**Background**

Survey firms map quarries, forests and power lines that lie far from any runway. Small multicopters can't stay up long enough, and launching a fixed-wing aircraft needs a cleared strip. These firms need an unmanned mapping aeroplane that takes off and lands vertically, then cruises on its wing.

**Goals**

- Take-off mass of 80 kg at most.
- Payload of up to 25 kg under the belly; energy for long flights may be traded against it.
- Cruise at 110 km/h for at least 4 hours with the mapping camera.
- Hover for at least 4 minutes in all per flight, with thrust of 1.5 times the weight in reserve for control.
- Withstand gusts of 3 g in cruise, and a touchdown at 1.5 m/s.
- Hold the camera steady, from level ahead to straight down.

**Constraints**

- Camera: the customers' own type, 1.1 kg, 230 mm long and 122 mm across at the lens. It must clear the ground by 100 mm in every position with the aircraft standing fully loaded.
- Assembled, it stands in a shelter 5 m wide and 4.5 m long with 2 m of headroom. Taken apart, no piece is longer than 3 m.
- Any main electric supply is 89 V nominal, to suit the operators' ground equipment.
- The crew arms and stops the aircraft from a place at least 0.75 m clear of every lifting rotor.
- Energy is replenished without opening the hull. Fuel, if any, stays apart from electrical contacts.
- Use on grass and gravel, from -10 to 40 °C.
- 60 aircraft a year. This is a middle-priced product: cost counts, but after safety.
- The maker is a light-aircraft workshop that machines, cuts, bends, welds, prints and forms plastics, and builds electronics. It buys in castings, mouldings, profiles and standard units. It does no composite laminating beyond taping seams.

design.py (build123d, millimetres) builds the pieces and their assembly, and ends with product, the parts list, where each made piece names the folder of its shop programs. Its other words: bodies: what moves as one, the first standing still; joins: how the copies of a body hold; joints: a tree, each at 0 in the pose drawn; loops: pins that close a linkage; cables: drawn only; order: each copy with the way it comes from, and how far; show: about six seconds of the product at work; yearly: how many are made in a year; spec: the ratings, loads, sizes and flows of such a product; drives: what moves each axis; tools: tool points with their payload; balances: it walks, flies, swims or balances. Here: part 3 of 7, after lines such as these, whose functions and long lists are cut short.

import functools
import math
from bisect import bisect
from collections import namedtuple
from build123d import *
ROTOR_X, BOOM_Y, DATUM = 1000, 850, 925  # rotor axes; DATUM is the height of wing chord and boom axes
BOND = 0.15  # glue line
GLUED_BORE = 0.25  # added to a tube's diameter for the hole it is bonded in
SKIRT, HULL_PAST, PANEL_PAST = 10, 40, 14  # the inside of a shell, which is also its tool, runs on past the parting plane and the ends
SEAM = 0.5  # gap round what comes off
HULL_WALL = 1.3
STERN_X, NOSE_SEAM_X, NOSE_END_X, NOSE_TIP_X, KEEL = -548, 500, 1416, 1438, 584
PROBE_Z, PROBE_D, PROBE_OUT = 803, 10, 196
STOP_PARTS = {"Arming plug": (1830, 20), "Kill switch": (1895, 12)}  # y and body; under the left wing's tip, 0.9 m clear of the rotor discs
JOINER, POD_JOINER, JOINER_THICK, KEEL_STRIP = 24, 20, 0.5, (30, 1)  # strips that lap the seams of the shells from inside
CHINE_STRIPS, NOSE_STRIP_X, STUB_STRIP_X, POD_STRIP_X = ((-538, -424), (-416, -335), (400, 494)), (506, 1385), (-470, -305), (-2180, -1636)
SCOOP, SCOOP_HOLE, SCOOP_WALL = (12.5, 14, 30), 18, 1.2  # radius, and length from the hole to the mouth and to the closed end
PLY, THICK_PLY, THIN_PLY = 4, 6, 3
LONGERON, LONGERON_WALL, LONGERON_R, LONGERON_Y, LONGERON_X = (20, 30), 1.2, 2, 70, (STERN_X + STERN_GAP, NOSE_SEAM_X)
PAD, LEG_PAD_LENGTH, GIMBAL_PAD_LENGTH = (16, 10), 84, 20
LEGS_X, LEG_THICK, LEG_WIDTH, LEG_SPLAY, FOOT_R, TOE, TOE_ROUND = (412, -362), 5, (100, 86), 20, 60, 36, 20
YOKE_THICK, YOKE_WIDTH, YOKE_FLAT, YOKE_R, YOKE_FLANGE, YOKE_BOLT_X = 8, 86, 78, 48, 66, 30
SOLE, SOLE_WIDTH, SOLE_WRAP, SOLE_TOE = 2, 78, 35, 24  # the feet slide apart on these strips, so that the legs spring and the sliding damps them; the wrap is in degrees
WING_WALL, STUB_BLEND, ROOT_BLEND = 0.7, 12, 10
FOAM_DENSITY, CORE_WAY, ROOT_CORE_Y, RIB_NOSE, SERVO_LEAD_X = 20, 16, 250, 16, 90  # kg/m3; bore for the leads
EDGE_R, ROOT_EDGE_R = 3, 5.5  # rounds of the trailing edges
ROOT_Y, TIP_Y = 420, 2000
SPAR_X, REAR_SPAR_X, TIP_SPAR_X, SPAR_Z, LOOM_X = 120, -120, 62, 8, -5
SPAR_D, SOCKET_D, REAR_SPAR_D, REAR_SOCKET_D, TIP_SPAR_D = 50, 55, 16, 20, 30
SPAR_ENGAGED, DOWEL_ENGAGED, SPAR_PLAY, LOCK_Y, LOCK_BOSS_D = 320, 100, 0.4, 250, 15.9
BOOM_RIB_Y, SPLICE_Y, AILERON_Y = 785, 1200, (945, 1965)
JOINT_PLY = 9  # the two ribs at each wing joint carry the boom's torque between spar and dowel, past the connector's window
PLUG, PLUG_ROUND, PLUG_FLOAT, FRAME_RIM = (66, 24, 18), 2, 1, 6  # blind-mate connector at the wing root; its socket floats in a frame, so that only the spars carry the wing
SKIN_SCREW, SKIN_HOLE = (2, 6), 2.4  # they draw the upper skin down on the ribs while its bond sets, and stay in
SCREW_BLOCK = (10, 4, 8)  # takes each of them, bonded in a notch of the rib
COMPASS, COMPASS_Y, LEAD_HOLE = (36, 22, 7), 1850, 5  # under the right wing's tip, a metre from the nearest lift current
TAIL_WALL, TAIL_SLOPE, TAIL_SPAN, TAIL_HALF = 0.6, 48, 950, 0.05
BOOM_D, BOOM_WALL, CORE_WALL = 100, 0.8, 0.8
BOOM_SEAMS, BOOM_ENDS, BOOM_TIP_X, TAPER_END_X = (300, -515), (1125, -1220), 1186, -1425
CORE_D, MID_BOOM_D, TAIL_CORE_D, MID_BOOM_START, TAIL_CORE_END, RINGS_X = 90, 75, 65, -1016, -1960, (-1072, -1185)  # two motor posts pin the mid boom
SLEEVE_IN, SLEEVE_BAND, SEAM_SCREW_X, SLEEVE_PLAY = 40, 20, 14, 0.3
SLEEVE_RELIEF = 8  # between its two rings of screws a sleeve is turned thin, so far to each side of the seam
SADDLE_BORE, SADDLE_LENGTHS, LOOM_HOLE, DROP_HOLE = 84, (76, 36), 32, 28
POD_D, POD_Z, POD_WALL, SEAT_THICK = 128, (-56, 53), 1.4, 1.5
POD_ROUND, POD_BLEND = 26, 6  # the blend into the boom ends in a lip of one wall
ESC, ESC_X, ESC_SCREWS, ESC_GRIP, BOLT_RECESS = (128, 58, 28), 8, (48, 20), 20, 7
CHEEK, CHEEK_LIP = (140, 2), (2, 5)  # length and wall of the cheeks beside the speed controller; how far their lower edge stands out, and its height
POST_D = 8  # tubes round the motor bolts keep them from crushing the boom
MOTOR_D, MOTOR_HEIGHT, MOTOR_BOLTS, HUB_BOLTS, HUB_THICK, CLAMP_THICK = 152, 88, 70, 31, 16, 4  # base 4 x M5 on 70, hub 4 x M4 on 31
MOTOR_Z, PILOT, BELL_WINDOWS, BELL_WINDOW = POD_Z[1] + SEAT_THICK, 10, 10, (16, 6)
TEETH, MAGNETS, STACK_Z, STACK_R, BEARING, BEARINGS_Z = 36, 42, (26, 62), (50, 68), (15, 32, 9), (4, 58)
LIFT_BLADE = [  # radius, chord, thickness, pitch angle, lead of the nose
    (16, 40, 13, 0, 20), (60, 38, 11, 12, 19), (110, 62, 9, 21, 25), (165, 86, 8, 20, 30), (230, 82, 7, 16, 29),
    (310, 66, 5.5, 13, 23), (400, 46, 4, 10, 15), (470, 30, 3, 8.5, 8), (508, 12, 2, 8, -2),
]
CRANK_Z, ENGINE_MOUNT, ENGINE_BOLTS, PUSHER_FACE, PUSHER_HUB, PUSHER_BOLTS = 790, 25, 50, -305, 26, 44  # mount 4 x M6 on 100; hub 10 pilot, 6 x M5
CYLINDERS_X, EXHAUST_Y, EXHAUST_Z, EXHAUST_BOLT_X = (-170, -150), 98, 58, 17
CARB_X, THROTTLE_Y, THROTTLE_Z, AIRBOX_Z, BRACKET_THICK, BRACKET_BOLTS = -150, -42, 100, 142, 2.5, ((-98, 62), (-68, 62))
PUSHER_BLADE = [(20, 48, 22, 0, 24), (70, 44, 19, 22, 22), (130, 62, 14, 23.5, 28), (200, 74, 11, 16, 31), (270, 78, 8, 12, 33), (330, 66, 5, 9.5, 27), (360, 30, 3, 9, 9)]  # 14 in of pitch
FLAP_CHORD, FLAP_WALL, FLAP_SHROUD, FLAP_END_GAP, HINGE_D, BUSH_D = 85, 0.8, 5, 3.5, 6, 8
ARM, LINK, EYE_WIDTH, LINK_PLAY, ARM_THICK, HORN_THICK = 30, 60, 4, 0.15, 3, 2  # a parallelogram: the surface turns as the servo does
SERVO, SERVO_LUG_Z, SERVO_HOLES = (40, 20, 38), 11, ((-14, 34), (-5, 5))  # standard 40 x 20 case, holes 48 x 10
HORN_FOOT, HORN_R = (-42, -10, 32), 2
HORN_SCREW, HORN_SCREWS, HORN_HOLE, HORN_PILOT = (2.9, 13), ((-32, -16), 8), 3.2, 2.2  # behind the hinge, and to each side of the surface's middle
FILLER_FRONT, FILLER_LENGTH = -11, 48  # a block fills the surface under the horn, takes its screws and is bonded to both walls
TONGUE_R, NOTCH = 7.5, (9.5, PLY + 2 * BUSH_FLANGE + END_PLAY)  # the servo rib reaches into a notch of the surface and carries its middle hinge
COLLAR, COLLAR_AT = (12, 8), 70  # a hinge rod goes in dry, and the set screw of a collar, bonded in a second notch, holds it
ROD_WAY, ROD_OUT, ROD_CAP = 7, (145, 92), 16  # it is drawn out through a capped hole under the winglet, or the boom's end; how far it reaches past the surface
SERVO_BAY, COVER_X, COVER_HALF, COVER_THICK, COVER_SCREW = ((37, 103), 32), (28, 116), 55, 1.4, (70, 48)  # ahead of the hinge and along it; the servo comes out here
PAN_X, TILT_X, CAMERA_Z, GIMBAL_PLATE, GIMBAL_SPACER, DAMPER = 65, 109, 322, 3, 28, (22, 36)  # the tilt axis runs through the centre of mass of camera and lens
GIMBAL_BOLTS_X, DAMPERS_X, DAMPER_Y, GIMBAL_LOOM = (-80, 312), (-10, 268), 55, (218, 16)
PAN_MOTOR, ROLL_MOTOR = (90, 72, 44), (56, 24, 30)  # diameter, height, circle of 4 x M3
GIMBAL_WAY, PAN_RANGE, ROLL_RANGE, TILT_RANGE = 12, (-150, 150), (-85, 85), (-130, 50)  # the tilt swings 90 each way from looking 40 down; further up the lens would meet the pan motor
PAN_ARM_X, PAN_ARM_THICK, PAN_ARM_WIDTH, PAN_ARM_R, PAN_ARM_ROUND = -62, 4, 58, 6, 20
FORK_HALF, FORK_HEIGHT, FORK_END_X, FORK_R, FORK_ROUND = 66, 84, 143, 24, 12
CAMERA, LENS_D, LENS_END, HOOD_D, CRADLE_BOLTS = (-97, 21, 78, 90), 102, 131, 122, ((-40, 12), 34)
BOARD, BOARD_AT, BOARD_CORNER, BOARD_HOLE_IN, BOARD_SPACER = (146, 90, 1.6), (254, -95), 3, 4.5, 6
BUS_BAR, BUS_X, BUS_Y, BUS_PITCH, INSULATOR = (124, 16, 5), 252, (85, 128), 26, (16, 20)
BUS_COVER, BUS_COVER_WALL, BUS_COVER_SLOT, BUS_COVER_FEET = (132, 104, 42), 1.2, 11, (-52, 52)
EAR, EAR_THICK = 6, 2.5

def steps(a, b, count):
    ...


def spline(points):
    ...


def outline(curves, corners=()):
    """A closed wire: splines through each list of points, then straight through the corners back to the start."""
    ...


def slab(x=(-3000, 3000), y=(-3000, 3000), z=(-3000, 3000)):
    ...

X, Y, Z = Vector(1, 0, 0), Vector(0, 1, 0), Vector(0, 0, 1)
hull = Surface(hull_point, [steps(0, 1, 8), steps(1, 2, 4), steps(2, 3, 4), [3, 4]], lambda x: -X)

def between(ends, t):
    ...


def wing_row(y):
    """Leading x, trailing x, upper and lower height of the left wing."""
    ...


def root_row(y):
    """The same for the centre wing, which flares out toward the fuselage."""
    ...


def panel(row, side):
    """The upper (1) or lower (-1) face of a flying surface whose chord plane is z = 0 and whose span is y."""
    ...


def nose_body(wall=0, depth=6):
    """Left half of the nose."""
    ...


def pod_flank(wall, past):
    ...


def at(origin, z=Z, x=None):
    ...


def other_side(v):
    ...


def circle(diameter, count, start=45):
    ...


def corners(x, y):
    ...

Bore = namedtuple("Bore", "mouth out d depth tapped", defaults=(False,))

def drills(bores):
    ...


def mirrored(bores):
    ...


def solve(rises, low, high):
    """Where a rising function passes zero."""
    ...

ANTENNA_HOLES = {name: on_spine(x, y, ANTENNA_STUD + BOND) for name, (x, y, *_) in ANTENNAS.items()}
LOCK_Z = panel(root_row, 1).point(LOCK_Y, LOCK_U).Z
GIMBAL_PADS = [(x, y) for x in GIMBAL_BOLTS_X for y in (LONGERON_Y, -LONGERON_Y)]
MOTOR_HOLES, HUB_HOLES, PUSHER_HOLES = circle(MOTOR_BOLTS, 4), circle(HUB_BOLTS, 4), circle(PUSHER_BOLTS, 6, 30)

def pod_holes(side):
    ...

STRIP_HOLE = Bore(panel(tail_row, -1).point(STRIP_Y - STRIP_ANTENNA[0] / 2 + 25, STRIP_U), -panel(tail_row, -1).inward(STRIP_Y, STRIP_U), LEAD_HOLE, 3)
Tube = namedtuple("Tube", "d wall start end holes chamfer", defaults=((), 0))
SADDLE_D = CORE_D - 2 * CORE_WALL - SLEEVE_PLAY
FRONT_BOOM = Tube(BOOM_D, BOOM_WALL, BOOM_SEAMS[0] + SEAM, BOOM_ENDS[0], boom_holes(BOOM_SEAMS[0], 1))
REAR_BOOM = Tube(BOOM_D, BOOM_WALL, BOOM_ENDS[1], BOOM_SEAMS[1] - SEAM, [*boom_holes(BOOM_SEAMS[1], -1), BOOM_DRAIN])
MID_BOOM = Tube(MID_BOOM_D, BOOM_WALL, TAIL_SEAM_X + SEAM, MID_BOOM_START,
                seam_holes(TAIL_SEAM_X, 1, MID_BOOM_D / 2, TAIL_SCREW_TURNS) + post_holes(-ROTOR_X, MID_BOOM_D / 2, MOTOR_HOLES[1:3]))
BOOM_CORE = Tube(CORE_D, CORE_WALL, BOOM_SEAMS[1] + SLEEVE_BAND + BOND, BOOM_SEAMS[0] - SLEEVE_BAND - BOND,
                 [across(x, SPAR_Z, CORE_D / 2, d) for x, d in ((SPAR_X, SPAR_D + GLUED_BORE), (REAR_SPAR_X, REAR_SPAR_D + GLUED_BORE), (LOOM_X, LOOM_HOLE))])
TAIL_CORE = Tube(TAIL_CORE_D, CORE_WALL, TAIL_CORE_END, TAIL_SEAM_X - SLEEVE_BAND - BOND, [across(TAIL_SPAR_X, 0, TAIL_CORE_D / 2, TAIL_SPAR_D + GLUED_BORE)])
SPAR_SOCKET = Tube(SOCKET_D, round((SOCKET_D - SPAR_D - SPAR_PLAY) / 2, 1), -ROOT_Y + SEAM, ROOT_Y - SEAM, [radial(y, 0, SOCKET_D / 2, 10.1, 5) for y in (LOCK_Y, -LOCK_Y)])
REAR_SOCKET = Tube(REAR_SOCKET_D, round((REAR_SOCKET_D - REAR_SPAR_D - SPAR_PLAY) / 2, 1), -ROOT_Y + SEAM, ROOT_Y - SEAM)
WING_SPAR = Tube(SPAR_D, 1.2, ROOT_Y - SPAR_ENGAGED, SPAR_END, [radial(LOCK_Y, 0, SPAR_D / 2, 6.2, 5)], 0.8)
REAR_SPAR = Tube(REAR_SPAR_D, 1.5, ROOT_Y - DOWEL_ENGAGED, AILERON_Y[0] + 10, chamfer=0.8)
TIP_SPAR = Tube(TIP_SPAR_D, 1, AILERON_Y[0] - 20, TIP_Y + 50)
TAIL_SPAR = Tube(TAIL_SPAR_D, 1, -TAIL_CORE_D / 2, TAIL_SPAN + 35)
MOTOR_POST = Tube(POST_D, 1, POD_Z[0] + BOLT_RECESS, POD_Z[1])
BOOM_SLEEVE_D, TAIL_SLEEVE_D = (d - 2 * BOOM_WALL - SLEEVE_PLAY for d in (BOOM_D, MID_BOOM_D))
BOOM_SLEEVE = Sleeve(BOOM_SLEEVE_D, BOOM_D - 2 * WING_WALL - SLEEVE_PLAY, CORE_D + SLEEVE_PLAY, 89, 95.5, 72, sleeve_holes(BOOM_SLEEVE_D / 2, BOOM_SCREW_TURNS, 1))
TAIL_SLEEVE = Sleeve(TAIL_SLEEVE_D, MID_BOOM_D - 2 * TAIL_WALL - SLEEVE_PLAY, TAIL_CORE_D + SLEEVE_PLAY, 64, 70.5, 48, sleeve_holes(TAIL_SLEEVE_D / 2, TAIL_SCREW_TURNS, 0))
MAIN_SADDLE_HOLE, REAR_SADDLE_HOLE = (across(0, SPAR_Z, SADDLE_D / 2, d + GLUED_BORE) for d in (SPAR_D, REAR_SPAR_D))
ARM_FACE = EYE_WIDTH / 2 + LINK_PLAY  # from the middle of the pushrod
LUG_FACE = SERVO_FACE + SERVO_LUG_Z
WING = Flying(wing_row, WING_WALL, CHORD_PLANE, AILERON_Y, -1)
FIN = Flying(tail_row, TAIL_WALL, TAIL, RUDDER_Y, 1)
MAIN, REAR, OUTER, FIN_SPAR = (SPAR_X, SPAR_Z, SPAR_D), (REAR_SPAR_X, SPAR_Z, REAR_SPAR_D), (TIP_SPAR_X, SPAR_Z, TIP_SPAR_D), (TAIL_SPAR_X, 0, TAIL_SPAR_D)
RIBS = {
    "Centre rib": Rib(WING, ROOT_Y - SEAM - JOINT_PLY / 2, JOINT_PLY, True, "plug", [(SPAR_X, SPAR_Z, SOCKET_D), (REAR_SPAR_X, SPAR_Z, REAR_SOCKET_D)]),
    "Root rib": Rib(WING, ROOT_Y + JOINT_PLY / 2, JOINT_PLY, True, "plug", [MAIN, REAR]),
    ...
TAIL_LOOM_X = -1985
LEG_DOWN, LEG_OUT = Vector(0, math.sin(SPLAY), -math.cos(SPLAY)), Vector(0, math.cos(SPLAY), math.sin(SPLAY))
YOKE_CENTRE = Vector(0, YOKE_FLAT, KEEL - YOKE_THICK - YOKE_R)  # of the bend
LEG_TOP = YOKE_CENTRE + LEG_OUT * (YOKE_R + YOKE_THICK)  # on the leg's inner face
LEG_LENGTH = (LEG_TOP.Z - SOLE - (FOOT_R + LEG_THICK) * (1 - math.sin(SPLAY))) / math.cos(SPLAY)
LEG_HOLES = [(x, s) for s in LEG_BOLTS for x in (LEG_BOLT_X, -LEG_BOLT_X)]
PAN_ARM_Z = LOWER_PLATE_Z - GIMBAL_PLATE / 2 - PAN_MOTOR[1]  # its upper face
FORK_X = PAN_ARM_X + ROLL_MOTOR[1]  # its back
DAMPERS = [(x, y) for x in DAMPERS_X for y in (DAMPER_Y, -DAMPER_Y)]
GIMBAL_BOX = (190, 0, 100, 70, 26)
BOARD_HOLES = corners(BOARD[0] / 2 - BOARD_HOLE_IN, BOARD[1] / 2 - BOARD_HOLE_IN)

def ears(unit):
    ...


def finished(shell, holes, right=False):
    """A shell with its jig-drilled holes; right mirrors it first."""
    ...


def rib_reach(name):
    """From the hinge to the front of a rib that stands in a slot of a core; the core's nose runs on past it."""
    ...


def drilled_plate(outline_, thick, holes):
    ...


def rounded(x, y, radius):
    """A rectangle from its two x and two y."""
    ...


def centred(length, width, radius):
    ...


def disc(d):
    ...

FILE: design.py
def make_motor_seat():
    return drilled_plate(disc(POD_D), SEAT_THICK, [(5.5, MOTOR_HOLES), (DROP_HOLE, [(0, 0)]), (32, circle(82, 4, 0))])


def make_rotor_clamp():
    return drilled_plate(disc(HUB_BOLTS + 15), CLAMP_THICK, [(4.3, HUB_HOLES), (PILOT + 0.3, [(0, 0)])])


def make_pusher_clamp():
    return drilled_plate(disc(PUSHER_BOLTS + 18), CLAMP_THICK, [(5.3, PUSHER_HOLES), (PILOT + 0.3, [(0, 0)])])


def make_throttle_bracket():
    """In the engine's x and z."""
    shaft = CARB_X + LINK
    with BuildPart() as bracket:
        add(drilled_plate(rounded((shaft - 21, shaft + 41), (BRACKET_BOLTS[0][1] - 8, THROTTLE_Z + 16), 4), BRACKET_THICK,
                          [(4.5, BRACKET_BOLTS), (3.2, [(shaft + x, THROTTLE_Z + z) for x in SERVO_HOLES[0] for z in SERVO_HOLES[1]])]))
        with Locations((shaft + SERVO[0] / 4, THROTTLE_Z)):
            Box(SERVO[0] + 0.6, SERVO[1] + 0.6, 10, mode=Mode.SUBTRACT)
    return bracket.part


def make_upper_gimbal_plate():
    ends = (GIMBAL_BOLTS_X[0] - 26, GIMBAL_BOLTS_X[1] + 14)
    with BuildSketch() as frame_:
        add(rounded(ends, (-79, 79), 12))
        add(rounded((DAMPERS_X[0] + 22, DAMPERS_X[1] - 22), (-63, 63), 16), mode=Mode.SUBTRACT)
        add(rounded((ends[0] + 22, ends[1] - 22), (12 - DAMPER_Y, DAMPER_Y - 12), 16), mode=Mode.SUBTRACT)
    return drilled_plate(frame_.sketch, GIMBAL_PLATE, [(4.5, GIMBAL_PADS + DAMPERS)])


def make_lower_gimbal_plate():
    pan = [(PAN_X + x, y) for x, y in circle(PAN_MOTOR[2], 4)]
    return drilled_plate(rounded((DAMPERS_X[0] - 22, DAMPERS_X[1] + 24), (-67, 67), 12), GIMBAL_PLATE, [(4.5, DAMPERS), (3.4, pan + ears(GIMBAL_BOX)), (GIMBAL_WAY, [(PAN_X, 0)]), (88, [(GIMBAL_BOX[0], 0)]), (48, [(2, 0)])])


CRADLE_HOLES = [(x, side * CRADLE_BOLTS[1]) for x in CRADLE_BOLTS[0] for side in (1, -1)]


def make_camera_cradle():
    (back, _), half = CRADLE_BOLTS
    return drilled_plate(rounded((back - 7, CAMERA[1]), (-half - 7, half + 7), 7), GIMBAL_PLATE, [(3.4, CRADLE_HOLES + circle(ROLL_MOTOR[2], 4)), (GIMBAL_WAY, [(0, 0)])])


def make_power_board():
    with BuildPart() as board:
        extrude(centred(*BOARD[:2], BOARD_CORNER), BOARD[2])
        with Locations(*BOARD_HOLES):
            Hole(1.6)
    return board.part


# ================================================================ bent pieces
def bent_section(start, heading, thick, *moves):
    """The section of a bent strip. It follows the strip's right-hand face: a move is a length, or (inner radius, degrees to the left)."""
    right, left, here, way = [], [], Vector(start), Vector(heading).normalized()
    side = lambda: Z.cross(way) * thick
    first = (here, here + side())
    for move in moves:
        if isinstance(move, tuple):
            radius, angle = move
            axis = Axis(here + Z.cross(way) * (radius + thick if angle > 0 else -radius), Z)
            swung = lambda p, part: axis.position + (p - axis.position).rotate(Axis.Z, angle * part)
            for edges, p in ((right, here), (left, here + side())):
                edges.append(Edge.make_three_point_arc(p, swung(p, 0.5), swung(p, 1)))
            here, way = swung(here, 1), way.rotate(Axis.Z, angle)
        else:
            for edges, p in ((right, here), (left, here + side())):
                edges.append(Edge.make_line(p, p + way * move))
            here += way * move
    return Face(Wire([*right, *left, Edge.make_line(*first), Edge.make_line(here, here + side())]))


def make_leg():
    """Its top edge lies on x, it runs down y, and the foot curls toward z."""
    top, foot = (width / 2 for width in LEG_WIDTH)
    with BuildPart() as leg:
        extrude(Plane.YZ * bent_section((0, 0), (1, 0), LEG_THICK, LEG_LENGTH, (FOOT_R, 90 - LEG_SPLAY), TOE), top, both=True)
        with BuildSketch():
            Polygon((-top, 0), (top, 0), (foot, LEG_LENGTH), (foot, 2 * LEG_LENGTH), (-foot, 2 * LEG_LENGTH), (-foot, LEG_LENGTH), align=None)
        extrude(amount=200, both=True, mode=Mode.INTERSECT)
        fillet(leg.faces().sort_by(Axis.Z)[-1].edges().sort_by(SortBy.LENGTH)[:2], TOE_ROUND)
        with Locations(*LEG_HOLES):
            Cylinder(2.75, 3 * LEG_THICK, mode=Mode.SUBTRACT)
    return leg.part


def make_sole():
    """In the leg's frame, round the outside of the foot."""
    turn, reach = math.radians(90 - LEG_SPLAY - SOLE_WRAP), FOOT_R + LEG_THICK + SOLE
    start = (LEG_LENGTH + reach * math.sin(turn), FOOT_R + LEG_THICK - reach * math.cos(turn))
    with BuildPart() as sole:
        extrude(Plane.YZ * bent_section(start, (math.cos(turn), math.sin(turn)), SOLE, (FOOT_R + LEG_THICK, SOLE_WRAP), SOLE_TOE), SOLE_WIDTH / 2, both=True)
    return sole.part


FLANGE_HOLES = [Bore(LEG_TOP + LEG_DOWN * s + X * x, LEG_OUT, 5.5, YOKE_THICK + 1) for x, s in LEG_HOLES]
YOKE_HOLES = [*(Bore(Vector(x, y, KEEL), Z, 6.6, YOKE_THICK + 1) for x, y in corners(YOKE_BOLT_X, LONGERON_Y)), *FLANGE_HOLES, *mirrored(FLANGE_HOLES)]


def make_leg_yoke():
    """Crosses under the belly and carries a leg at each end."""
    turn, end = -(90 - LEG_SPLAY), YOKE_CENTRE + LEG_OUT * YOKE_R + LEG_DOWN * YOKE_FLANGE
    with BuildPart() as yoke:
        section = bent_section((-end.Y, end.Z), (LEG_DOWN.Y, -LEG_DOWN.Z), YOKE_THICK, YOKE_FLANGE, (YOKE_R, turn), 2 * YOKE_FLAT, (YOKE_R, turn), YOKE_FLANGE)
        extrude(Plane.YZ * section, YOKE_WIDTH / 2, both=True)
        add(drills(YOKE_HOLES), mode=Mode.SUBTRACT)
    return yoke.part


def horn_eye(flying):
    """The pushrod's pin, seen from the flank that the horn stands on."""
    return ARM * math.sin(flying.flank), ARM * math.cos(flying.flank) - flying.nose - BOND


def horn_blade(flying):
    """Corners of the blade's outline above its bend; the two upper ones are rounded."""
    x, z = horn_eye(flying)
    root = HORN_THICK + HORN_R
    return [(HORN_FOOT[0], root), (HORN_FOOT[1], root), (HORN_FOOT[1], root + 2), (x + 5, z - 6), (x + 5, z + 5), (x - 8, z + 5), (HORN_FOOT[0], root + 6)]


RIB_FROM_BLADE = LUG_FACE + PLY / 2 - ARM_FACE  # the foot reaches across the middle of the surface
HORN_HOLES = [Bore(Vector(x, RIB_FROM_BLADE + way * HORN_SCREWS[1], HORN_THICK), Z, HORN_HOLE, HORN_THICK + 1) for x in HORN_SCREWS[0] for way in (1, -1)]


def horn(flying, right=False):
    """The foot lies on z = 0, the blade's outer face on y = 0."""
    back, front, width = HORN_FOOT
    with BuildPart() as piece:
        section = bent_section((width, HORN_THICK), (-1, 0), HORN_THICK, width - HORN_THICK - HORN_R, (HORN_R, -90))
        extrude(Plane.YZ.offset(back) * section, front - back, dir=X)
        with BuildSketch(Plane.XZ) as blade:
            Polygon(*horn_blade(flying), align=None)
            fillet(blade.vertices().group_by(Axis.Y)[-1], 4)
            with Locations(horn_eye(flying)):
                Circle(1.55, mode=Mode.SUBTRACT)
        extrude(amount=-HORN_THICK)
        add(drills(HORN_HOLES), mode=Mode.SUBTRACT)
        if right:
            mirror(about=Plane.XZ, mode=Mode.REPLACE)
    return piece.part


def make_aileron_horn():
    return horn(WING)


def make_right_aileron_horn():
    return horn(WING, True)


def make_tail_horn():
    return horn(FIN)


def make_right_tail_horn():
    return horn(FIN, True)


def under_horn(flying, d, depth):
    """The holes of the horn's screws, from the flank of the surface and in its frame."""
    foot = Plane(flying.surface.inverse() * flying.linkage * flying.horn_seat * Pos(0, ARM_FACE, -HORN_THICK - BOND))
    return [Bore(foot.from_local_coords(b.mouth), foot.z_dir, d, depth) for b in HORN_HOLES]


PAN_ARM_TOP = PAN_X + PAN_ARM_WIDTH / 2 - PAN_ARM_X - PAN_ARM_R  # the two straight lengths
PAN_ARM_DROP = PAN_ARM_Z - PAN_ARM_THICK - PAN_ARM_R - CAMERA_Z + PAN_ARM_WIDTH / 2
FORK_SIDE = FORK_END_X - FORK_X - GIMBAL_PLATE - FORK_R
FORK_SEAT = Bore(Vector(TILT_X, -FORK_HALF - GIMBAL_PLATE, 0), -Y, BUSH_D, GIMBAL_PLATE + 1)


def motor_holes(place, motor, depth):
    plane = Plane(place)
    return [Bore(plane.from_local_coords(p), plane.z_dir, d, depth) for p, d in [((0, 0), GIMBAL_WAY), *((p, 3.4) for p in circle(motor[2], 4))]]


def make_pan_arm():
    with BuildPart() as arm:
        section = bent_section((PAN_X + PAN_ARM_WIDTH / 2, PAN_ARM_Z), (-1, 0), PAN_ARM_THICK, PAN_ARM_TOP, (PAN_ARM_R, 90), PAN_ARM_DROP)
        extrude(Plane.XZ * section, PAN_ARM_WIDTH / 2, both=True)
        fillet(arm.edges().filter_by(lambda e: abs(e.length - PAN_ARM_THICK) < 1e-3), PAN_ARM_ROUND)
        add(drills(motor_holes(at((PAN_X, 0, PAN_ARM_Z)), PAN_MOTOR, 5) + motor_holes(at((PAN_ARM_X, 0, CAMERA_Z), X), ROLL_MOTOR, 5)), mode=Mode.SUBTRACT)
    return arm.part


def make_camera_fork():
    """About the roll axis."""
    with BuildPart() as fork:
        section = bent_section((FORK_END_X, FORK_HALF + GIMBAL_PLATE), (-1, 0), GIMBAL_PLATE, FORK_SIDE, (FORK_R, 90), 2 * (FORK_HALF - FORK_R), (FORK_R, 90), FORK_SIDE)
        extrude(section, FORK_HEIGHT / 2, both=True)
        fillet(fork.edges().filter_by(Axis.Y).group_by(Axis.X)[-1], FORK_ROUND)
        add(drills([*motor_holes(at((FORK_X, 0, 0), -X), ROLL_MOTOR, 4), *motor_holes(at((TILT_X, FORK_HALF, 0), -Y), ROLL_MOTOR, 4), FORK_SEAT]), mode=Mode.SUBTRACT)
    return fork.part


# ================================================================ tubes and profiles
def tube(size):
    with BuildPart() as piece:
        with BuildSketch(Plane.YZ.offset(size.start)):
            Circle(size.d / 2)
            Circle(size.d / 2 - size.wall, mode=Mode.SUBTRACT)
        extrude(amount=size.end - size.start)
        if size.chamfer:
            chamfer(piece.edges().filter_by(GeomType.CIRCLE).group_by(SortBy.RADIUS)[-1], size.chamfer)
        if size.holes:
            add(drills(size.holes), mode=Mode.SUBTRACT)
    return piece.part


def make_front_boom():
    return tube(FRONT_BOOM)


def make_rear_boom():
    return tube(REAR_BOOM)


def make_mid_boom():
    return tube(MID_BOOM)


def make_boom_core():
    return tube(BOOM_CORE)


def make_tail_core():
    return tube(TAIL_CORE)


def make_spar_socket():
    return tube(SPAR_SOCKET)


def make_rear_socket():
    return tube(REAR_SOCKET)


def make_wing_spar():
    return tube(WING_SPAR)


def make_rear_spar():
    return tube(REAR_SPAR)


def make_tip_spar():
    return tube(TIP_SPAR)


def make_tail_spar():
    return tube(TAIL_SPAR)


def make_motor_post():
    return tube(MOTOR_POST)


AILERON_ROD = Tube(HINGE_D, 1, -WING.length / 2 - 6, WING.length / 2 + ROD_OUT[0], chamfer=0.2)  # the outer end of each is tapped M5 for a puller

RUDDER_ROD = Tube(HINGE_D, 1, -FIN.length / 2 - ROD_OUT[1], FIN.length / 2 + 6, chamfer=0.2)


def make_aileron_rod():
    return tube(AILERON_ROD)


def make_ruddervator_rod():
    return tube(RUDDER_ROD)


LONGERON_HOLES = [Bore(Vector(x, 0, -LONGERON[1] / 2), -Z, d, LONGERON_WALL + 1)
                  for x, d in (*((x + dx, 6.6) for x in LEGS_X for dx in (YOKE_BOLT_X, -YOKE_BOLT_X)), *((x, 4.5) for x in GIMBAL_BOLTS_X))]


def make_longeron():
    with BuildPart() as longeron:
        with BuildSketch(Plane.YZ.offset(LONGERON_X[0])):
            RectangleRounded(*LONGERON, LONGERON_R)
            RectangleRounded(*(side - 2 * LONGERON_WALL for side in LONGERON), LONGERON_R - LONGERON_WALL, mode=Mode.SUBTRACT)
        extrude(amount=LONGERON_X[1] - LONGERON_X[0])
        add(drills(LONGERON_HOLES), mode=Mode.SUBTRACT)
    return longeron.part


LEG_PAD_TAPS = [Bore(Vector(x, 0, -PAD[1] / 2), -Z, 6, PAD[1], True) for x in (YOKE_BOLT_X, -YOKE_BOLT_X)]
GIMBAL_PAD_TAP = Bore(Vector(0, 0, -PAD[1] / 2), -Z, 4, PAD[1], True)


def pad(length, taps):
    with BuildPart() as piece:
        Box(length, *PAD)
        add(drills([b._replace(depth=b.depth + 1) for b in taps]), mode=Mode.SUBTRACT)
    return piece.part


def make_leg_pad():
    return pad(LEG_PAD_LENGTH, LEG_PAD_TAPS)


def make_gimbal_pad():
    return pad(GIMBAL_PAD_LENGTH, [GIMBAL_PAD_TAP])


BLOCK_TAP = Bore(Z * SCREW_BLOCK[2] / 2, Z, SKIN_SCREW[0], SCREW_BLOCK[2], True)


def make_screw_block():
    with BuildPart() as block:
        Box(*SCREW_BLOCK)
        Hole(BLOCK_TAP.d / 2)
    return block.part


def teardrop(flying, inset):
    """Round nose about the hinge, straight flanks, round trailing edge."""
    big, small, tail = flying.nose - inset, EDGE_R - inset, Vector(EDGE_R - FLAP_CHORD, -flying.height)
    back, lean = tail.normalized(), math.degrees(math.acos((big - small) / tail.length))
    up, down = back.rotate(Axis.Z, -lean), back.rotate(Axis.Z, lean)
    return Face(Wire([Edge.make_three_point_arc(down * big, -back * big, up * big), Edge.make_line(up * big, tail + up * small),
                      Edge.make_three_point_arc(tail + up * small, tail + back * small, tail + down * small), Edge.make_line(tail + down * small, down * big)]))


HEEL_WEB_X = HORN_FOOT[0] + 2


def flap_section(flying):
    with BuildSketch() as profile:
        add(teardrop(flying, 0))
        add(teardrop(flying, FLAP_WALL), mode=Mode.SUBTRACT)
        with BuildSketch():  # a web at the hinge, and one under the horn's heel
            with Locations((0, 0), (HEEL_WEB_X, 0)):
                Rectangle(FLAP_WALL, 4 * flying.nose)
            add(teardrop(flying, FLAP_WALL / 2), mode=Mode.INTERSECT)
        Circle(HINGE_D / 2 + 1.2)
        Circle((HINGE_D + BOND) / 2, mode=Mode.SUBTRACT)
    return profile.sketch


NOTCHES = ((0, NOTCH[1]), (COLLAR_AT, COLLAR[1] + 2 * BOND))


def control_surface(flying):
    with BuildPart() as surface:
        extrude(flap_section(flying), flying.length / 2 - FLAP_END_GAP, both=True)
        for place, width in NOTCHES:
            with Locations((-NOTCH[0], 0, place)):
                Box(FLAP_CHORD, FLAP_CHORD, width, align=(Align.MIN, Align.CENTER, Align.CENTER), mode=Mode.SUBTRACT)
        add(drills(under_horn(flying, HORN_HOLE, 2 * FLAP_WALL)), mode=Mode.SUBTRACT)
    return surface.part


def make_aileron():
    return control_surface(WING)


def make_ruddervator():
    return control_surface(FIN)


def filler(flying):
    """Is pushed down the surface's middle cell until its holes meet those of the wall."""
    with BuildPart() as block:
        with BuildSketch():
            add(teardrop(flying, FLAP_WALL + BOND))
            add(rounded((HEEL_WEB_X + FLAP_WALL / 2 + BOND, FILLER_FRONT), (-FLAP_CHORD, FLAP_CHORD), 1), mode=Mode.INTERSECT)
        extrude(amount=FILLER_LENGTH / 2, both=True)
        add(drills(under_horn(flying, HORN_PILOT, 2 * flying.nose)), mode=Mode.SUBTRACT)
    return block.part


def make_aileron_filler():
    return filler(WING)


def make_ruddervator_filler():
    return filler(FIN)


# ================================================================ turned pieces
def turned(points, holes=(), axis=Axis.X):
    """From the corners of half its section: (x, radius) about x, (radius, z) about z."""
    with BuildPart() as piece:
        with BuildSketch(Plane.XY if axis == Axis.X else Plane.XZ):
            Polygon(*points, align=None)
        revolve(axis=axis)
        if holes:
            add(drills(holes), mode=Mode.SUBTRACT)
    return piece.part


LEAD_IN = 0.6


def sleeve(size):
    """Bonded on its core inside the shell; the boom slides on from +x."""
    r, shell, seat, band, spigot = (d / 2 for d in size[:5])
    step = [(-1, shell), (0, r)] if shell > r else []
    return turned([(-SLEEVE_IN, seat + LEAD_IN), (-SLEEVE_IN, shell - LEAD_IN), (LEAD_IN - SLEEVE_IN, shell), *step, (size.reach - LEAD_IN, r), (size.reach, r - LEAD_IN), (size.reach, spigot),
                   (SLEEVE_BAND, spigot), (SLEEVE_BAND, band), (SLEEVE_RELIEF, band), (SLEEVE_RELIEF, spigot), (-SLEEVE_RELIEF, spigot), (-SLEEVE_RELIEF, band),
                   (-SLEEVE_BAND, band), (-SLEEVE_BAND, seat), (LEAD_IN - SLEEVE_IN, seat)], size.holes)


def make_boom_sleeve():
    return sleeve(BOOM_SLEEVE)


def make_tail_sleeve():
    return sleeve(TAIL_SLEEVE)


def saddle(length, hole):
    """Stiffens the boom core where a spar crosses it."""
    r, half = SADDLE_D / 2, length / 2
    return turned([(-half, SADDLE_BORE / 2), (-half, r - LEAD_IN), (LEAD_IN - half, r), (half - LEAD_IN, r), (half, r - LEAD_IN), (half, SADDLE_BORE / 2)], [hole])


def make_main_saddle():
    return saddle(SADDLE_LENGTHS[0], MAIN_SADDLE_HOLE)


def make_rear_saddle():
    return saddle(SADDLE_LENGTHS[1], REAR_SADDLE_HOLE)


RING_BORE, RING_HUB, RING_FLANGE, RING_LENGTH = MID_BOOM_D + SLEEVE_PLAY, 79, 4, 12


def make_boom_ring():
    """Centres the thin boom in the thick one."""
    r = BOOM_SLEEVE_D / 2
    return turned([(0, RING_BORE / 2), (0, r), (RING_FLANGE - LEAD_IN, r), (RING_FLANGE, r - LEAD_IN), (RING_FLANGE, RING_HUB / 2), (RING_LENGTH, RING_HUB / 2),
                   (RING_LENGTH, RING_BORE / 2 + LEAD_IN), (RING_LENGTH - LEAD_IN, RING_BORE / 2)])


LOCK_SPIGOT_D, LOCK_SPIGOT, LOCK_LEAD_IN = 10, 2, 0.4
LOCK_BOSS_HEIGHT = math.ceil(LOCK_Z + 2 - SPAR_Z - SOCKET_D / 2)


def make_lock_boss():
    """Stands on the spar socket, comes up through the deck, and seats the wing's thumb screw."""
    return turned([(3, -LOCK_SPIGOT), (LOCK_SPIGOT_D / 2, -LOCK_SPIGOT), (LOCK_SPIGOT_D / 2, 0), (LOCK_BOSS_D / 2, 0), (LOCK_BOSS_D / 2, LOCK_BOSS_HEIGHT - LOCK_LEAD_IN),
                   (LOCK_BOSS_D / 2 - LOCK_LEAD_IN, LOCK_BOSS_HEIGHT), (3, LOCK_BOSS_HEIGHT)], axis=Axis.Z)


# ================================================================ printed pieces
def pod_section(wall, top):
    with BuildSketch(Plane.XZ) as half:
        with Locations((0, POD_Z[0] + wall)):
            Rectangle(POD_D / 2 - wall, top - POD_Z[0] - wall, align=Align.MIN)
        fillet(half.vertices().group_by(Axis.X)[-1].sort_by(Axis.Y)[0], POD_ROUND - wall)
    return half.sketch


def make_motor_pod():
    """Slides over the boom: the motor stands on it, the speed controller hangs between its cheeks."""
    (bottom, top), lip, cheeks = POD_Z, BOOM_D / 2 + BOND + POD_WALL, ESC[1] + 1 + 2 * CHEEK[1]
    with BuildPart() as pod:
        revolve(pod_section(0, POD_D), Axis.Z)
        Cylinder(lip, 2 * POD_D, rotation=(0, 90, 0))
        fillet(pod.edges().filter_by(lambda e: all(abs(math.hypot((e @ t).Y, (e @ t).Z) - lip) < 0.01 and abs((e @ t).X) <= POD_D / 2 + 0.01 for t in (0, 0.4, 1))), POD_BLEND)
        with Locations((0, 0, top)):
            Cylinder(POD_D / 2 + POD_BLEND + 0.5, POD_D, align=(Align.CENTER, Align.CENTER, Align.MAX), mode=Mode.INTERSECT)
        revolve(pod_section(POD_WALL, top - 1.5 * POD_WALL), Axis.Z, mode=Mode.SUBTRACT)
        with BuildSketch(Plane.YZ):
            with Locations((0, bottom + 2.5)):
                Rectangle(cheeks, ESC[2] + 6, align=(Align.CENTER, Align.MAX))
            with Locations((0, bottom - ESC[2] - 3.5)):
                Rectangle(cheeks + 2 * CHEEK_LIP[0], CHEEK_LIP[1], align=(Align.CENTER, Align.MIN))
            with Locations((0, bottom)):
                Rectangle(ESC[1] + 1, 60, align=(Align.CENTER, Align.MAX), mode=Mode.SUBTRACT)
        extrude(amount=CHEEK[0] / 2, both=True)
        with BuildSketch(Plane.XY.offset(bottom + 1)):  # columns round the motor posts
            with Locations(*MOTOR_HOLES):
                Circle(9.5)
        extrude(amount=top - bottom - 2)
        with BuildSketch(Plane.XY.offset(bottom + 1)):
            with Locations(*corners(*ESC_SCREWS)):
                Circle(4.5)
        extrude(amount=20)
        Cylinder(BOOM_D / 2 + BOND, 2 * POD_D, rotation=(0, 90, 0), mode=Mode.SUBTRACT)
        Cylinder(DROP_HOLE / 2, 2 * POD_D, mode=Mode.SUBTRACT)
        with Locations(Plane.XY.offset(bottom).rotated((180, 0, 0))):
            with Locations(*MOTOR_HOLES):
                CounterBoreHole((POST_D + GLUED_BORE) / 2, 5.3, BOLT_RECESS)
            with Locations(*corners(*ESC_SCREWS)):
                Hole(2, 7)
    return pod.part


SPIGOT_R, SPIGOT, FAIRING_WALL, BLISTER_WALL = BOOM_SLEEVE_D / 2, 15, 1.4, 2.8


def make_boom_nose():
    length, r = BOOM_TIP_X - BOOM_ENDS[0], BOOM_D / 2
    with BuildPart() as nose:
        with BuildSketch():
            Ellipse(length, r)
            Ellipse(length - FAIRING_WALL, SPIGOT_R - FAIRING_WALL, mode=Mode.SUBTRACT)
            Rectangle(2 * length, 2 * r, align=Align.MIN, mode=Mode.INTERSECT)
            with Locations((0, SPIGOT_R)):
                Rectangle(SPIGOT, FAIRING_WALL, align=Align.MAX)
        revolve(axis=Axis.X)
    return nose.part


def make_boom_taper():
    """Fairs the thick boom into the thin one."""
    length, big, small = BOOM_ENDS[1] - TAPER_END_X, BOOM_D / 2, RING_BORE / 2
    with BuildPart() as taper:
        with BuildSketch():
            with BuildLine():
                Polyline((0, big), (-length, small + 1), (-length, small), (SPIGOT - length, small), (-SPIGOT, big - 2), (0, SPIGOT_R - FAIRING_WALL),
                         (SPIGOT, SPIGOT_R - FAIRING_WALL), (SPIGOT, SPIGOT_R), (0, SPIGOT_R), close=True)
            make_face()
        revolve(axis=Axis.X)
    return taper.part


COVER_GAP = 0.1


def servo_cover(flying):
    """Closes the servo's opening, with a blister over the arm that is open at the back for the pushrod; about the hinge, z toward the linkage."""
    def under(lift):
        line = [Vector(x, flying.cover_line(x) + lift) for x in steps(COVER_X[0] - 4, COVER_X[1] + 4, 6)]
        return Plane.XZ * Face(outline([line], [Vector(line[-1].X, -5), Vector(line[0].X, -5)]))

    with BuildPart() as cover:
        extrude(rounded(COVER_X, (-COVER_HALF, COVER_HALF), 8), ARM)
        extrude(under(COVER_GAP + COVER_THICK), COVER_HALF + 2, both=True, mode=Mode.INTERSECT)
        for wall, back, mode in ((0, SERVO_BAY[0][0] - 5, Mode.ADD), (BLISTER_WALL, COVER_X[0] - 1, Mode.SUBTRACT)):
            with BuildPart(mode=mode) as blister:
                with BuildSketch(Plane.XZ):
                    with Locations((LINK + 10, 0)):
                        Ellipse(42 - wall, ARM + 10 - wall)
                        Rectangle(LINK + 10 - back, 2 * (ARM + 10 - wall), align=(Align.MAX, Align.CENTER))
                    with Locations((back, 0)):
                        Rectangle(100, 60, align=Align.MIN, mode=Mode.INTERSECT)
                extrude(amount=16 - wall, both=True)
                fillet(blister.edges().filter_by(Plane.XZ).filter_by(lambda e: (e @ 0.5).Z > ARM / 2 and (e @ 0.5).X > LINK - 20), 9 - wall)
        extrude(under(COVER_GAP), COVER_HALF + 2, both=True, mode=Mode.SUBTRACT)
        add(drills([Bore(seat.origin, seat.z_dir, 4.5, 1) for seat in map(Plane, flying.cover_seats())]), mode=Mode.SUBTRACT)
    return cover.part


def make_wing_cover():
    return servo_cover(WING)


def make_tail_cover():
    return servo_cover(FIN)


def make_vent_scoop():
    """A hood that opens toward x; its spigot stands up through the belly, whose face is z = 0."""
    radius, mouth, back = SCOOP
    with BuildPart() as scoop:
        for wall, mode in ((0, Mode.ADD), (SCOOP_WALL, Mode.SUBTRACT)):
            with BuildPart(mode=mode):
                with BuildSketch():
                    Ellipse(back - 2 * wall, radius - wall)
                    Rectangle(back, radius, align=(Align.MAX, Align.MIN), mode=Mode.INTERSECT)
                    Rectangle(mouth + wall, radius - wall, align=Align.MIN)
                revolve(axis=Axis.X)
                split(bisect_by=Plane.XY.offset(-wall), keep=Keep.BOTTOM)
        Cylinder((SCOOP_HOLE - GLUED_BORE) / 2, HULL_WALL, align=UP)
        Cylinder((SCOOP_HOLE - GLUED_BORE) / 2 - SCOOP_WALL, 2 * (HULL_WALL + SCOOP_WALL), mode=Mode.SUBTRACT)
    return scoop.part


def make_bus_cover():
    """Keeps fingers and tools off the bus bars, with a wall between the poles and a slot for each lead."""
    (length, width, height), wall = BUS_COVER, BUS_COVER_WALL
    with BuildPart() as cover:
        extrude(centred(length, width, 4), height)
        extrude(centred(length - 2 * wall, width - 2 * wall, 4 - wall), height - wall, mode=Mode.SUBTRACT)
        with BuildSketch(Plane.XZ):
            with Locations(*((k * BUS_PITCH, 0) for k in (-1, 0, 1))):
                SlotOverall(2 * (height - 3.5), BUS_COVER_SLOT, rotation=90)
        extrude(amount=width, both=True, mode=Mode.SUBTRACT)
        with Locations((0, 0, height / 2)):
            Box(length - wall, wall, height)
        with BuildSketch():
            with Locations(*((x, -width / 2 - EAR) for x in BUS_COVER_FEET)):
                Circle(EAR)
                Rectangle(2 * EAR, EAR + wall, align=(Align.CENTER, Align.MIN))
                Circle(1.7, mode=Mode.SUBTRACT)
        extrude(amount=EAR_THICK)
    return cover.part


# ================================================================ foam cores and joining strips
# The cores come hot-wire cut from a foam cutter, as the shop has neither rigid foam nor a hot wire
def core_section(row, y, wall):
    top, bottom = ([panel(row, side).inset(y, u, wall + BOND) for u in steps(0, 0.97, 18)] for side in (1, -1))
    top[0] = bottom[0] = Vector(min(top[0].X, bottom[0].X), y, 0)
    return outline([top[::-1], bottom])


def bores_along_span(passes):
    return [Solid.make_cylinder((d + GLUED_BORE) / 2, 3000, Plane((x, 0, z), z_dir=Y)) for x, z, d in passes]


def loom_way(length, height, x=LOOM_X, z=SPAR_Z):
    with BuildSketch(Plane.XZ) as way:
        with Locations((x, z)):
            RectangleRounded(length, height, min(height / 3, 8))
    return Solid.extrude(way.sketch.face(), Y * 3000)


@functools.cache
def root_core():
    """Backs the seams of the centre wing, fore and aft."""
    with BuildPart() as core:
        add(Solid.make_loft([core_section(root_row, y, HULL_WALL) for y in steps(ROOT_CORE_Y, ROOT_Y - SEAM - JOINT_PLY - BOND, 6)]))
        add([loom_way(PLUG[0] + 2 * FRAME_RIM + 60, PLUG[1] + 2 * FRAME_RIM + 2), *bores_along_span(RIBS["Centre rib"].passes)], mode=Mode.SUBTRACT)
        with Locations((SPAR_X, LOCK_Y, SPAR_Z)):
            Box(LOCK_BOSS_D + 2, LOCK_BOSS_D + 2, 100, align=(Align.CENTER, Align.CENTER, Align.MIN), mode=Mode.SUBTRACT)
    return core.part


@functools.cache
def inner_core():
    """From the root rib to the boom rib."""
    with BuildPart() as core:
        add(Solid.make_loft([core_section(wing_row, y, WING_WALL) for y in (ROOT_Y + JOINT_PLY + BOND, BOOM_RIB_Y - PLY / 2 - BOND)]))
        add([loom_way(PLUG[0] + 6, PLUG[1] + 6), *bores_along_span([MAIN, REAR])], mode=Mode.SUBTRACT)
    return core.part


def hinged_core(flying, ribs, ways):
    """Between the two hinge ribs and ahead of the web, with slots from behind for the ribs in between and a pocket for the servo."""
    middle = Plane(flying.hinge(between(flying.ends, 0.5)) - Z * flying.height, x_dir=flying.ahead, z_dir=Z)
    half, behind = flying.length / 2 - BOND, flying.web_face + THIN_PLY + BOND
    with BuildPart() as core:
        add(Solid.make_loft([core_section(flying.row, y, flying.wall) for y in (flying.ends[0] - 25, flying.ends[1] + 5)]))
        add(middle.from_local_coords(slab((behind, 1000), (-half, half))), mode=Mode.INTERSECT)
        for name in ribs:
            y, thick = RIBS[name][1:3]
            add(flying.station(y).from_local_coords(slab(x=(0, rib_reach(name) + BOND), z=(-thick / 2 - BOND, thick / 2 + BOND))), mode=Mode.SUBTRACT)
        add([flying.cover * slab((0, COVER_X[1]), (-COVER_HALF - 2, COVER_HALF + 2)), *ways], mode=Mode.SUBTRACT)
    return core.part


@functools.cache
def outer_core():
    start, end = Vector(LOOM_X, SPLICE_Y, SPAR_Z), (WING.cover * Pos(SERVO_LEAD_X, 0, 0)).position
    spars = [bore & slab(y=(0, size.end + 1)) for bore, size in zip(bores_along_span([MAIN, REAR]), (WING_SPAR, REAR_SPAR))]
    leads = [Solid.make_cylinder(CORE_WAY / 2, 3000, Plane((LOOM_X, 0, SPAR_Z), z_dir=Y)), Solid.make_cylinder(CORE_WAY / 2 - 2, (end - start).length, Plane(start, z_dir=end - start))]
    return hinged_core(WING, ("Splice rib", "Aileron servo rib"), [*spars, *bores_along_span([OUTER]), *leads])


def handed(shape, right):
    with BuildPart() as piece:
        add(shape)
        if right:
            mirror(about=Plane.XZ, mode=Mode.REPLACE)
    return piece.part


def make_left_root_core():
    return handed(root_core(), False)


def make_right_root_core():
    return handed(root_core(), True)


def make_left_inner_core():
    return handed(inner_core(), False)


def make_right_inner_core():
    return handed(inner_core(), True)


def make_left_outer_core():
    (first, _), (last, _) = STOP_PARTS.values()
    with BuildPart() as core:
        add(outer_core())
        add(slab((LOOM_X - 22, LOOM_X + 22), (first - 50, last + 16), (-100, 28)), mode=Mode.SUBTRACT)  # room for the arming plug and the kill switch
    return core.part


def make_right_outer_core():
    with BuildPart() as core:
        add(outer_core())
        add(slab((LOOM_X - 5, LOOM_X + 5), (COMPASS_Y - 25, COMPASS_Y + 5), (-100, SPAR_Z)), mode=Mode.SUBTRACT)  # the way for the compass's lead
        mirror(about=Plane.XZ, mode=Mode.REPLACE)
    return core.part


def make_fin_core():
    lead = Solid.extrude(Plane.XZ * Pos(TAIL_LOOM_X + 4, 0) * centred(34, 12, 5).face(), Y * (FIN.servo_y - COVER_HALF + 10))
    antenna_lead = slab((TAIL_LOOM_X, STRIP_HOLE.mouth.X + 8), (STRIP_HOLE.mouth.Y - 8, STRIP_HOLE.mouth.Y + 22))
    return hinged_core(FIN, ("Tail servo rib",), [*bores_along_span([FIN_SPAR]), lead, antenna_lead])


def band(face, back):
    """A strip's section, from the points across its bonded face and those across its free face."""
    return Wire([spline(face), Edge.make_line(face[-1], back[-1]), spline(back[::-1]), Edge.make_line(back[0], face[0])])


def chine_joiner(ends, count):
    with BuildPart() as strip:
        add(Solid.make_loft([band(*(over_chine(x, HULL_WALL + BOND + depth) for depth in (0, JOINER_THICK))) for x in steps(*ends, count)]))
    return strip.part


def over_chine(x, wall):
    edge = solve(lambda u: DATUM + JOINER / 2 - hull.point(x, u).Z, 0.5, 1)
    half = [hull.inset(x, u, wall) - Z * DATUM for u in (edge, (edge + 1) / 2)]
    return [*half, Vector(x, hull.inset(x, 1, wall).Y - 0.1, 0), *(Vector(p.X, p.Y, -p.Z) for p in half[::-1])]


def make_stern_chine_strip():
    return chine_joiner(CHINE_STRIPS[0], 4)


def make_rear_chine_strip():
    return chine_joiner(CHINE_STRIPS[1], 3)


def make_front_chine_strip():
    return chine_joiner(CHINE_STRIPS[2], 3)


def nose_joiner(heights):
    with BuildPart() as strip:
        add(slab(NOSE_STRIP_X, (0, JOINER / 2), heights))
        add(nose_body(HULL_WALL + BOND), mode=Mode.INTERSECT)
        add(nose_body(HULL_WALL + BOND + JOINER_THICK, SKIRT), mode=Mode.SUBTRACT)
        mirror(about=Plane.XZ)
    return strip.part


def make_upper_nose_strip():
    return finished(nose_joiner((PROBE_Z, 2 * PROBE_Z)), [ANTENNA_HOLES["Video antenna"]._replace(d=18, depth=6)])


def make_lower_nose_strip():
    return nose_joiner((0, PROBE_Z))


def round_joiner(profile, width):
    """Along the side of a round shell, from the (x, radius) of its inside."""
    face, back = ([Vector(x, r - BOND - depth) for x, r in profile] for depth in (0, JOINER_THICK))
    half = math.degrees(width / 2 / max(r for _, r in profile))
    with BuildPart() as strip:
        add(Solid.revolve(Face(band(face, back)).rotate(Axis.X, -half), 2 * half, Axis.X))
    return strip.part


def make_stub_strip():
    return round_joiner([(x, BOOM_D / 2 - WING_WALL) for x in STUB_STRIP_X], JOINER)


def make_pod_strip():
    flank = pod_flank(TAIL_WALL, PANEL_PAST)
    profile = [(x, (flank @ solve(lambda t: x - (flank @ t).X, 0, 1)).Y) for x in steps(*POD_STRIP_X, 6)]
    return finished(round_joiner(profile, POD_JOINER), [Bore(other_side(b.mouth), other_side(b.out), b.d + 1, b.depth) for b in pod_holes(1)[-1:]])


# ================================================================ bought units
UP = (Align.CENTER, Align.CENTER, Align.MIN)


def tapped(places, z, way, d, depth):
    """Tapped holes that open toward way (1 is up) in a face at height z."""
    return [Bore(Vector(x, y, z), Z * way, d, depth, True) for x, y in places]


def ring(bore, outside, low, high):
    return turned([(bore / 2, low), (outside / 2, low), (outside / 2, high), (bore / 2, high)], axis=Axis.Z)


STATOR_TAPS, BELL_TAPS = tapped(MOTOR_HOLES, 0, -1, 5, 18), tapped(HUB_HOLES, MOTOR_HEIGHT, 1, 4, 13)


def make_lift_stator():
    (low, high), (root, tip), seat = STACK_Z, STACK_R, BEARING[1] / 2
    with BuildPart() as stator:
        with BuildSketch(Plane.XZ):
            Polygon((0, 0), (66, 0), (68, 2), (68, 7), (62, 10), (42, 10), (42, 21), (21, 21), (21, low + 14), (root - 5, low + 14), (root - 5, low), (root, low), (root, high),
                    (root - 5, high), (root - 5, low + 19), (21, low + 19), (21, BEARINGS_Z[1] + BEARING[2]), (seat, BEARINGS_Z[1] + BEARING[2]), (seat, BEARINGS_Z[1]),
                    (seat - 2, BEARINGS_Z[1]), (seat - 2, BEARINGS_Z[0] + BEARING[2]), (seat, BEARINGS_Z[0] + BEARING[2]), (seat, 2), (0, 2), align=None)
        revolve(axis=Axis.Z)
        with BuildSketch(Plane.XY.offset(low)):
            with PolarLocations((root + tip) / 2 - 0.5, TEETH):
                Rectangle(tip - root + 1, 4)
        extrude(amount=high - low)
        add(drills(STATOR_TAPS), mode=Mode.SUBTRACT)
    return stator.part


def make_lift_winding():
    (low, high), (root, tip) = STACK_Z, STACK_R
    with BuildPart() as coil:
        with BuildSketch(Plane.YZ.offset(root + 1)):
            with Locations((0, (low + high) / 2)):
                RectangleRounded(8, high - low + 8, 3)
                Rectangle(4, high - low, mode=Mode.SUBTRACT)
        extrude(amount=tip - root - 3)
    with BuildPart() as winding:
        add(ring(2 * root + 6, 2 * root + 14, low - 6, low - 3))
        with PolarLocations(0, TEETH):
            add(coil.part)
    return winding.part


def make_lift_bearing():
    return ring(BEARING[0] + 0.06, BEARING[1], 0, BEARING[2])


def make_lift_bell():
    r, shaft, top, roof = MOTOR_D / 2, BEARING[0] / 2, MOTOR_HEIGHT, BEARINGS_Z[1] + BEARING[2] + 3
    with BuildPart() as bell:
        with BuildSketch(Plane.XZ):
            Polygon((0, BEARINGS_Z[0] - 1.5), (shaft + 2, BEARINGS_Z[0] - 1.5), (shaft + 2, BEARINGS_Z[0] - 0.1), (shaft, BEARINGS_Z[0] - 0.1), (shaft, roof - 2.9), (shaft + 2, roof - 2.9),
                    (shaft + 2, roof), (r - 4, roof), (r - 4, 16), (r - 2, 16), (r, 19), (r, roof), (r - 5, roof + 5), (30, roof + 8), (24, roof + 11), (24, top),
                    (PILOT / 2 - 0.03, top), (PILOT / 2 - 0.03, top + HUB_THICK + CLAMP_THICK), (0, top + HUB_THICK + CLAMP_THICK), align=None)
        revolve(axis=Axis.Z)
        with BuildSketch(Plane.XY.offset(STACK_Z[0])):  # magnets
            with PolarLocations((STACK_R[1] + r - 2) / 2, MAGNETS):
                Rectangle(r - STACK_R[1] - 3.5, 8)
        extrude(amount=STACK_Z[1] - STACK_Z[0])
        with BuildSketch(Plane.XY.offset(roof - 1)):  # vents
            with PolarLocations(50, 10):
                SlotOverall(30, 17)
        extrude(amount=12, mode=Mode.SUBTRACT)
        with Locations((0, 0, roof - BELL_WINDOW[1] / 2 - 1)):  # windows under the upper edge
            with PolarLocations(r - 2, BELL_WINDOWS, 180 / BELL_WINDOWS):
                Box(8, *BELL_WINDOW, mode=Mode.SUBTRACT)
        add(drills(BELL_TAPS), mode=Mode.SUBTRACT)
    return bell.part


def blade_section(row, hand):
    radius, chord, thick, pitch, lead = row
    faces = []
    for side in (1, -1):
        places = [(t, 2.6 * math.sqrt(t) * (1 - t) * thick / 2 * (side + 0.15)) for t in (0, 0.04, 0.2, 0.5, 0.8, 1)]
        faces.append([Vector(radius, lead - chord * t, z).rotate(Axis.X, pitch) for t, z in places][::side])
    return outline([[Vector(p.X, hand * p.Y, p.Z) for p in face] for face in faces])


def propeller(rows, hand, blades, hub_d, hub_thick, holes, hole_d):
    """Pulls toward z when it turns anticlockwise (hand 1) or clockwise (-1) about z."""
    blade = Solid.make_loft([blade_section(row, hand) for row in rows])
    with BuildPart() as piece:
        Cylinder(hub_d / 2, hub_thick)
        with PolarLocations(0, blades):
            add(blade)
        with Locations(*holes):
            Hole(hole_d / 2)
        Hole(PILOT / 2)
    return piece.part


def make_anticlockwise_rotor():
    return propeller(LIFT_BLADE, 1, 2, 54, HUB_THICK, HUB_HOLES, 4.2)


def make_clockwise_rotor():
    return propeller(LIFT_BLADE, -1, 2, 54, HUB_THICK, HUB_HOLES, 4.2)


def make_pusher():
    return propeller(PUSHER_BLADE, 1, 3, 72, PUSHER_HUB, PUSHER_HOLES, 5.2)


def make_speed_controller():
    """Its face on z = 0, the cooling fins downward."""
    length, width, height = ESC
    with BuildPart() as esc:
        with Locations((ESC_X, 0, -height / 2)):
            Box(length, width, height)
        fillet(esc.edges().filter_by(Axis.Z), 4)
        with Locations((ESC_X, 0, -height)):
            with GridLocations(0, 5, 1, 7):
                Box(length, 3, 12, mode=Mode.SUBTRACT)
        with Locations(Plane.XY.offset(-height).rotated((180, 0, 0))):
            with Locations(*corners(*ESC_SCREWS)):
                CounterBoreHole(1.7, 3.2, height - ESC_GRIP)
    return esc.part


BRACKET_FACE = THROTTLE_Y + LUG_FACE + BRACKET_THICK
ENGINE_TAPS = [Bore(Vector(x, BRACKET_FACE, z), -Y, 4, 11, True) for x, z in BRACKET_BOLTS]
CYLINDER_TAPS = [Bore(Vector(x, EXHAUST_Z, EXHAUST_Y), Y, 5, 12, True) for x in (EXHAUST_BOLT_X, -EXHAUST_BOLT_X)]
HUB_TAPS = tapped(PUSHER_HOLES, 0, 1, 5, 14)
CRANK_D, CRANK_IN, HUB_LENGTH = 25, 110, 24
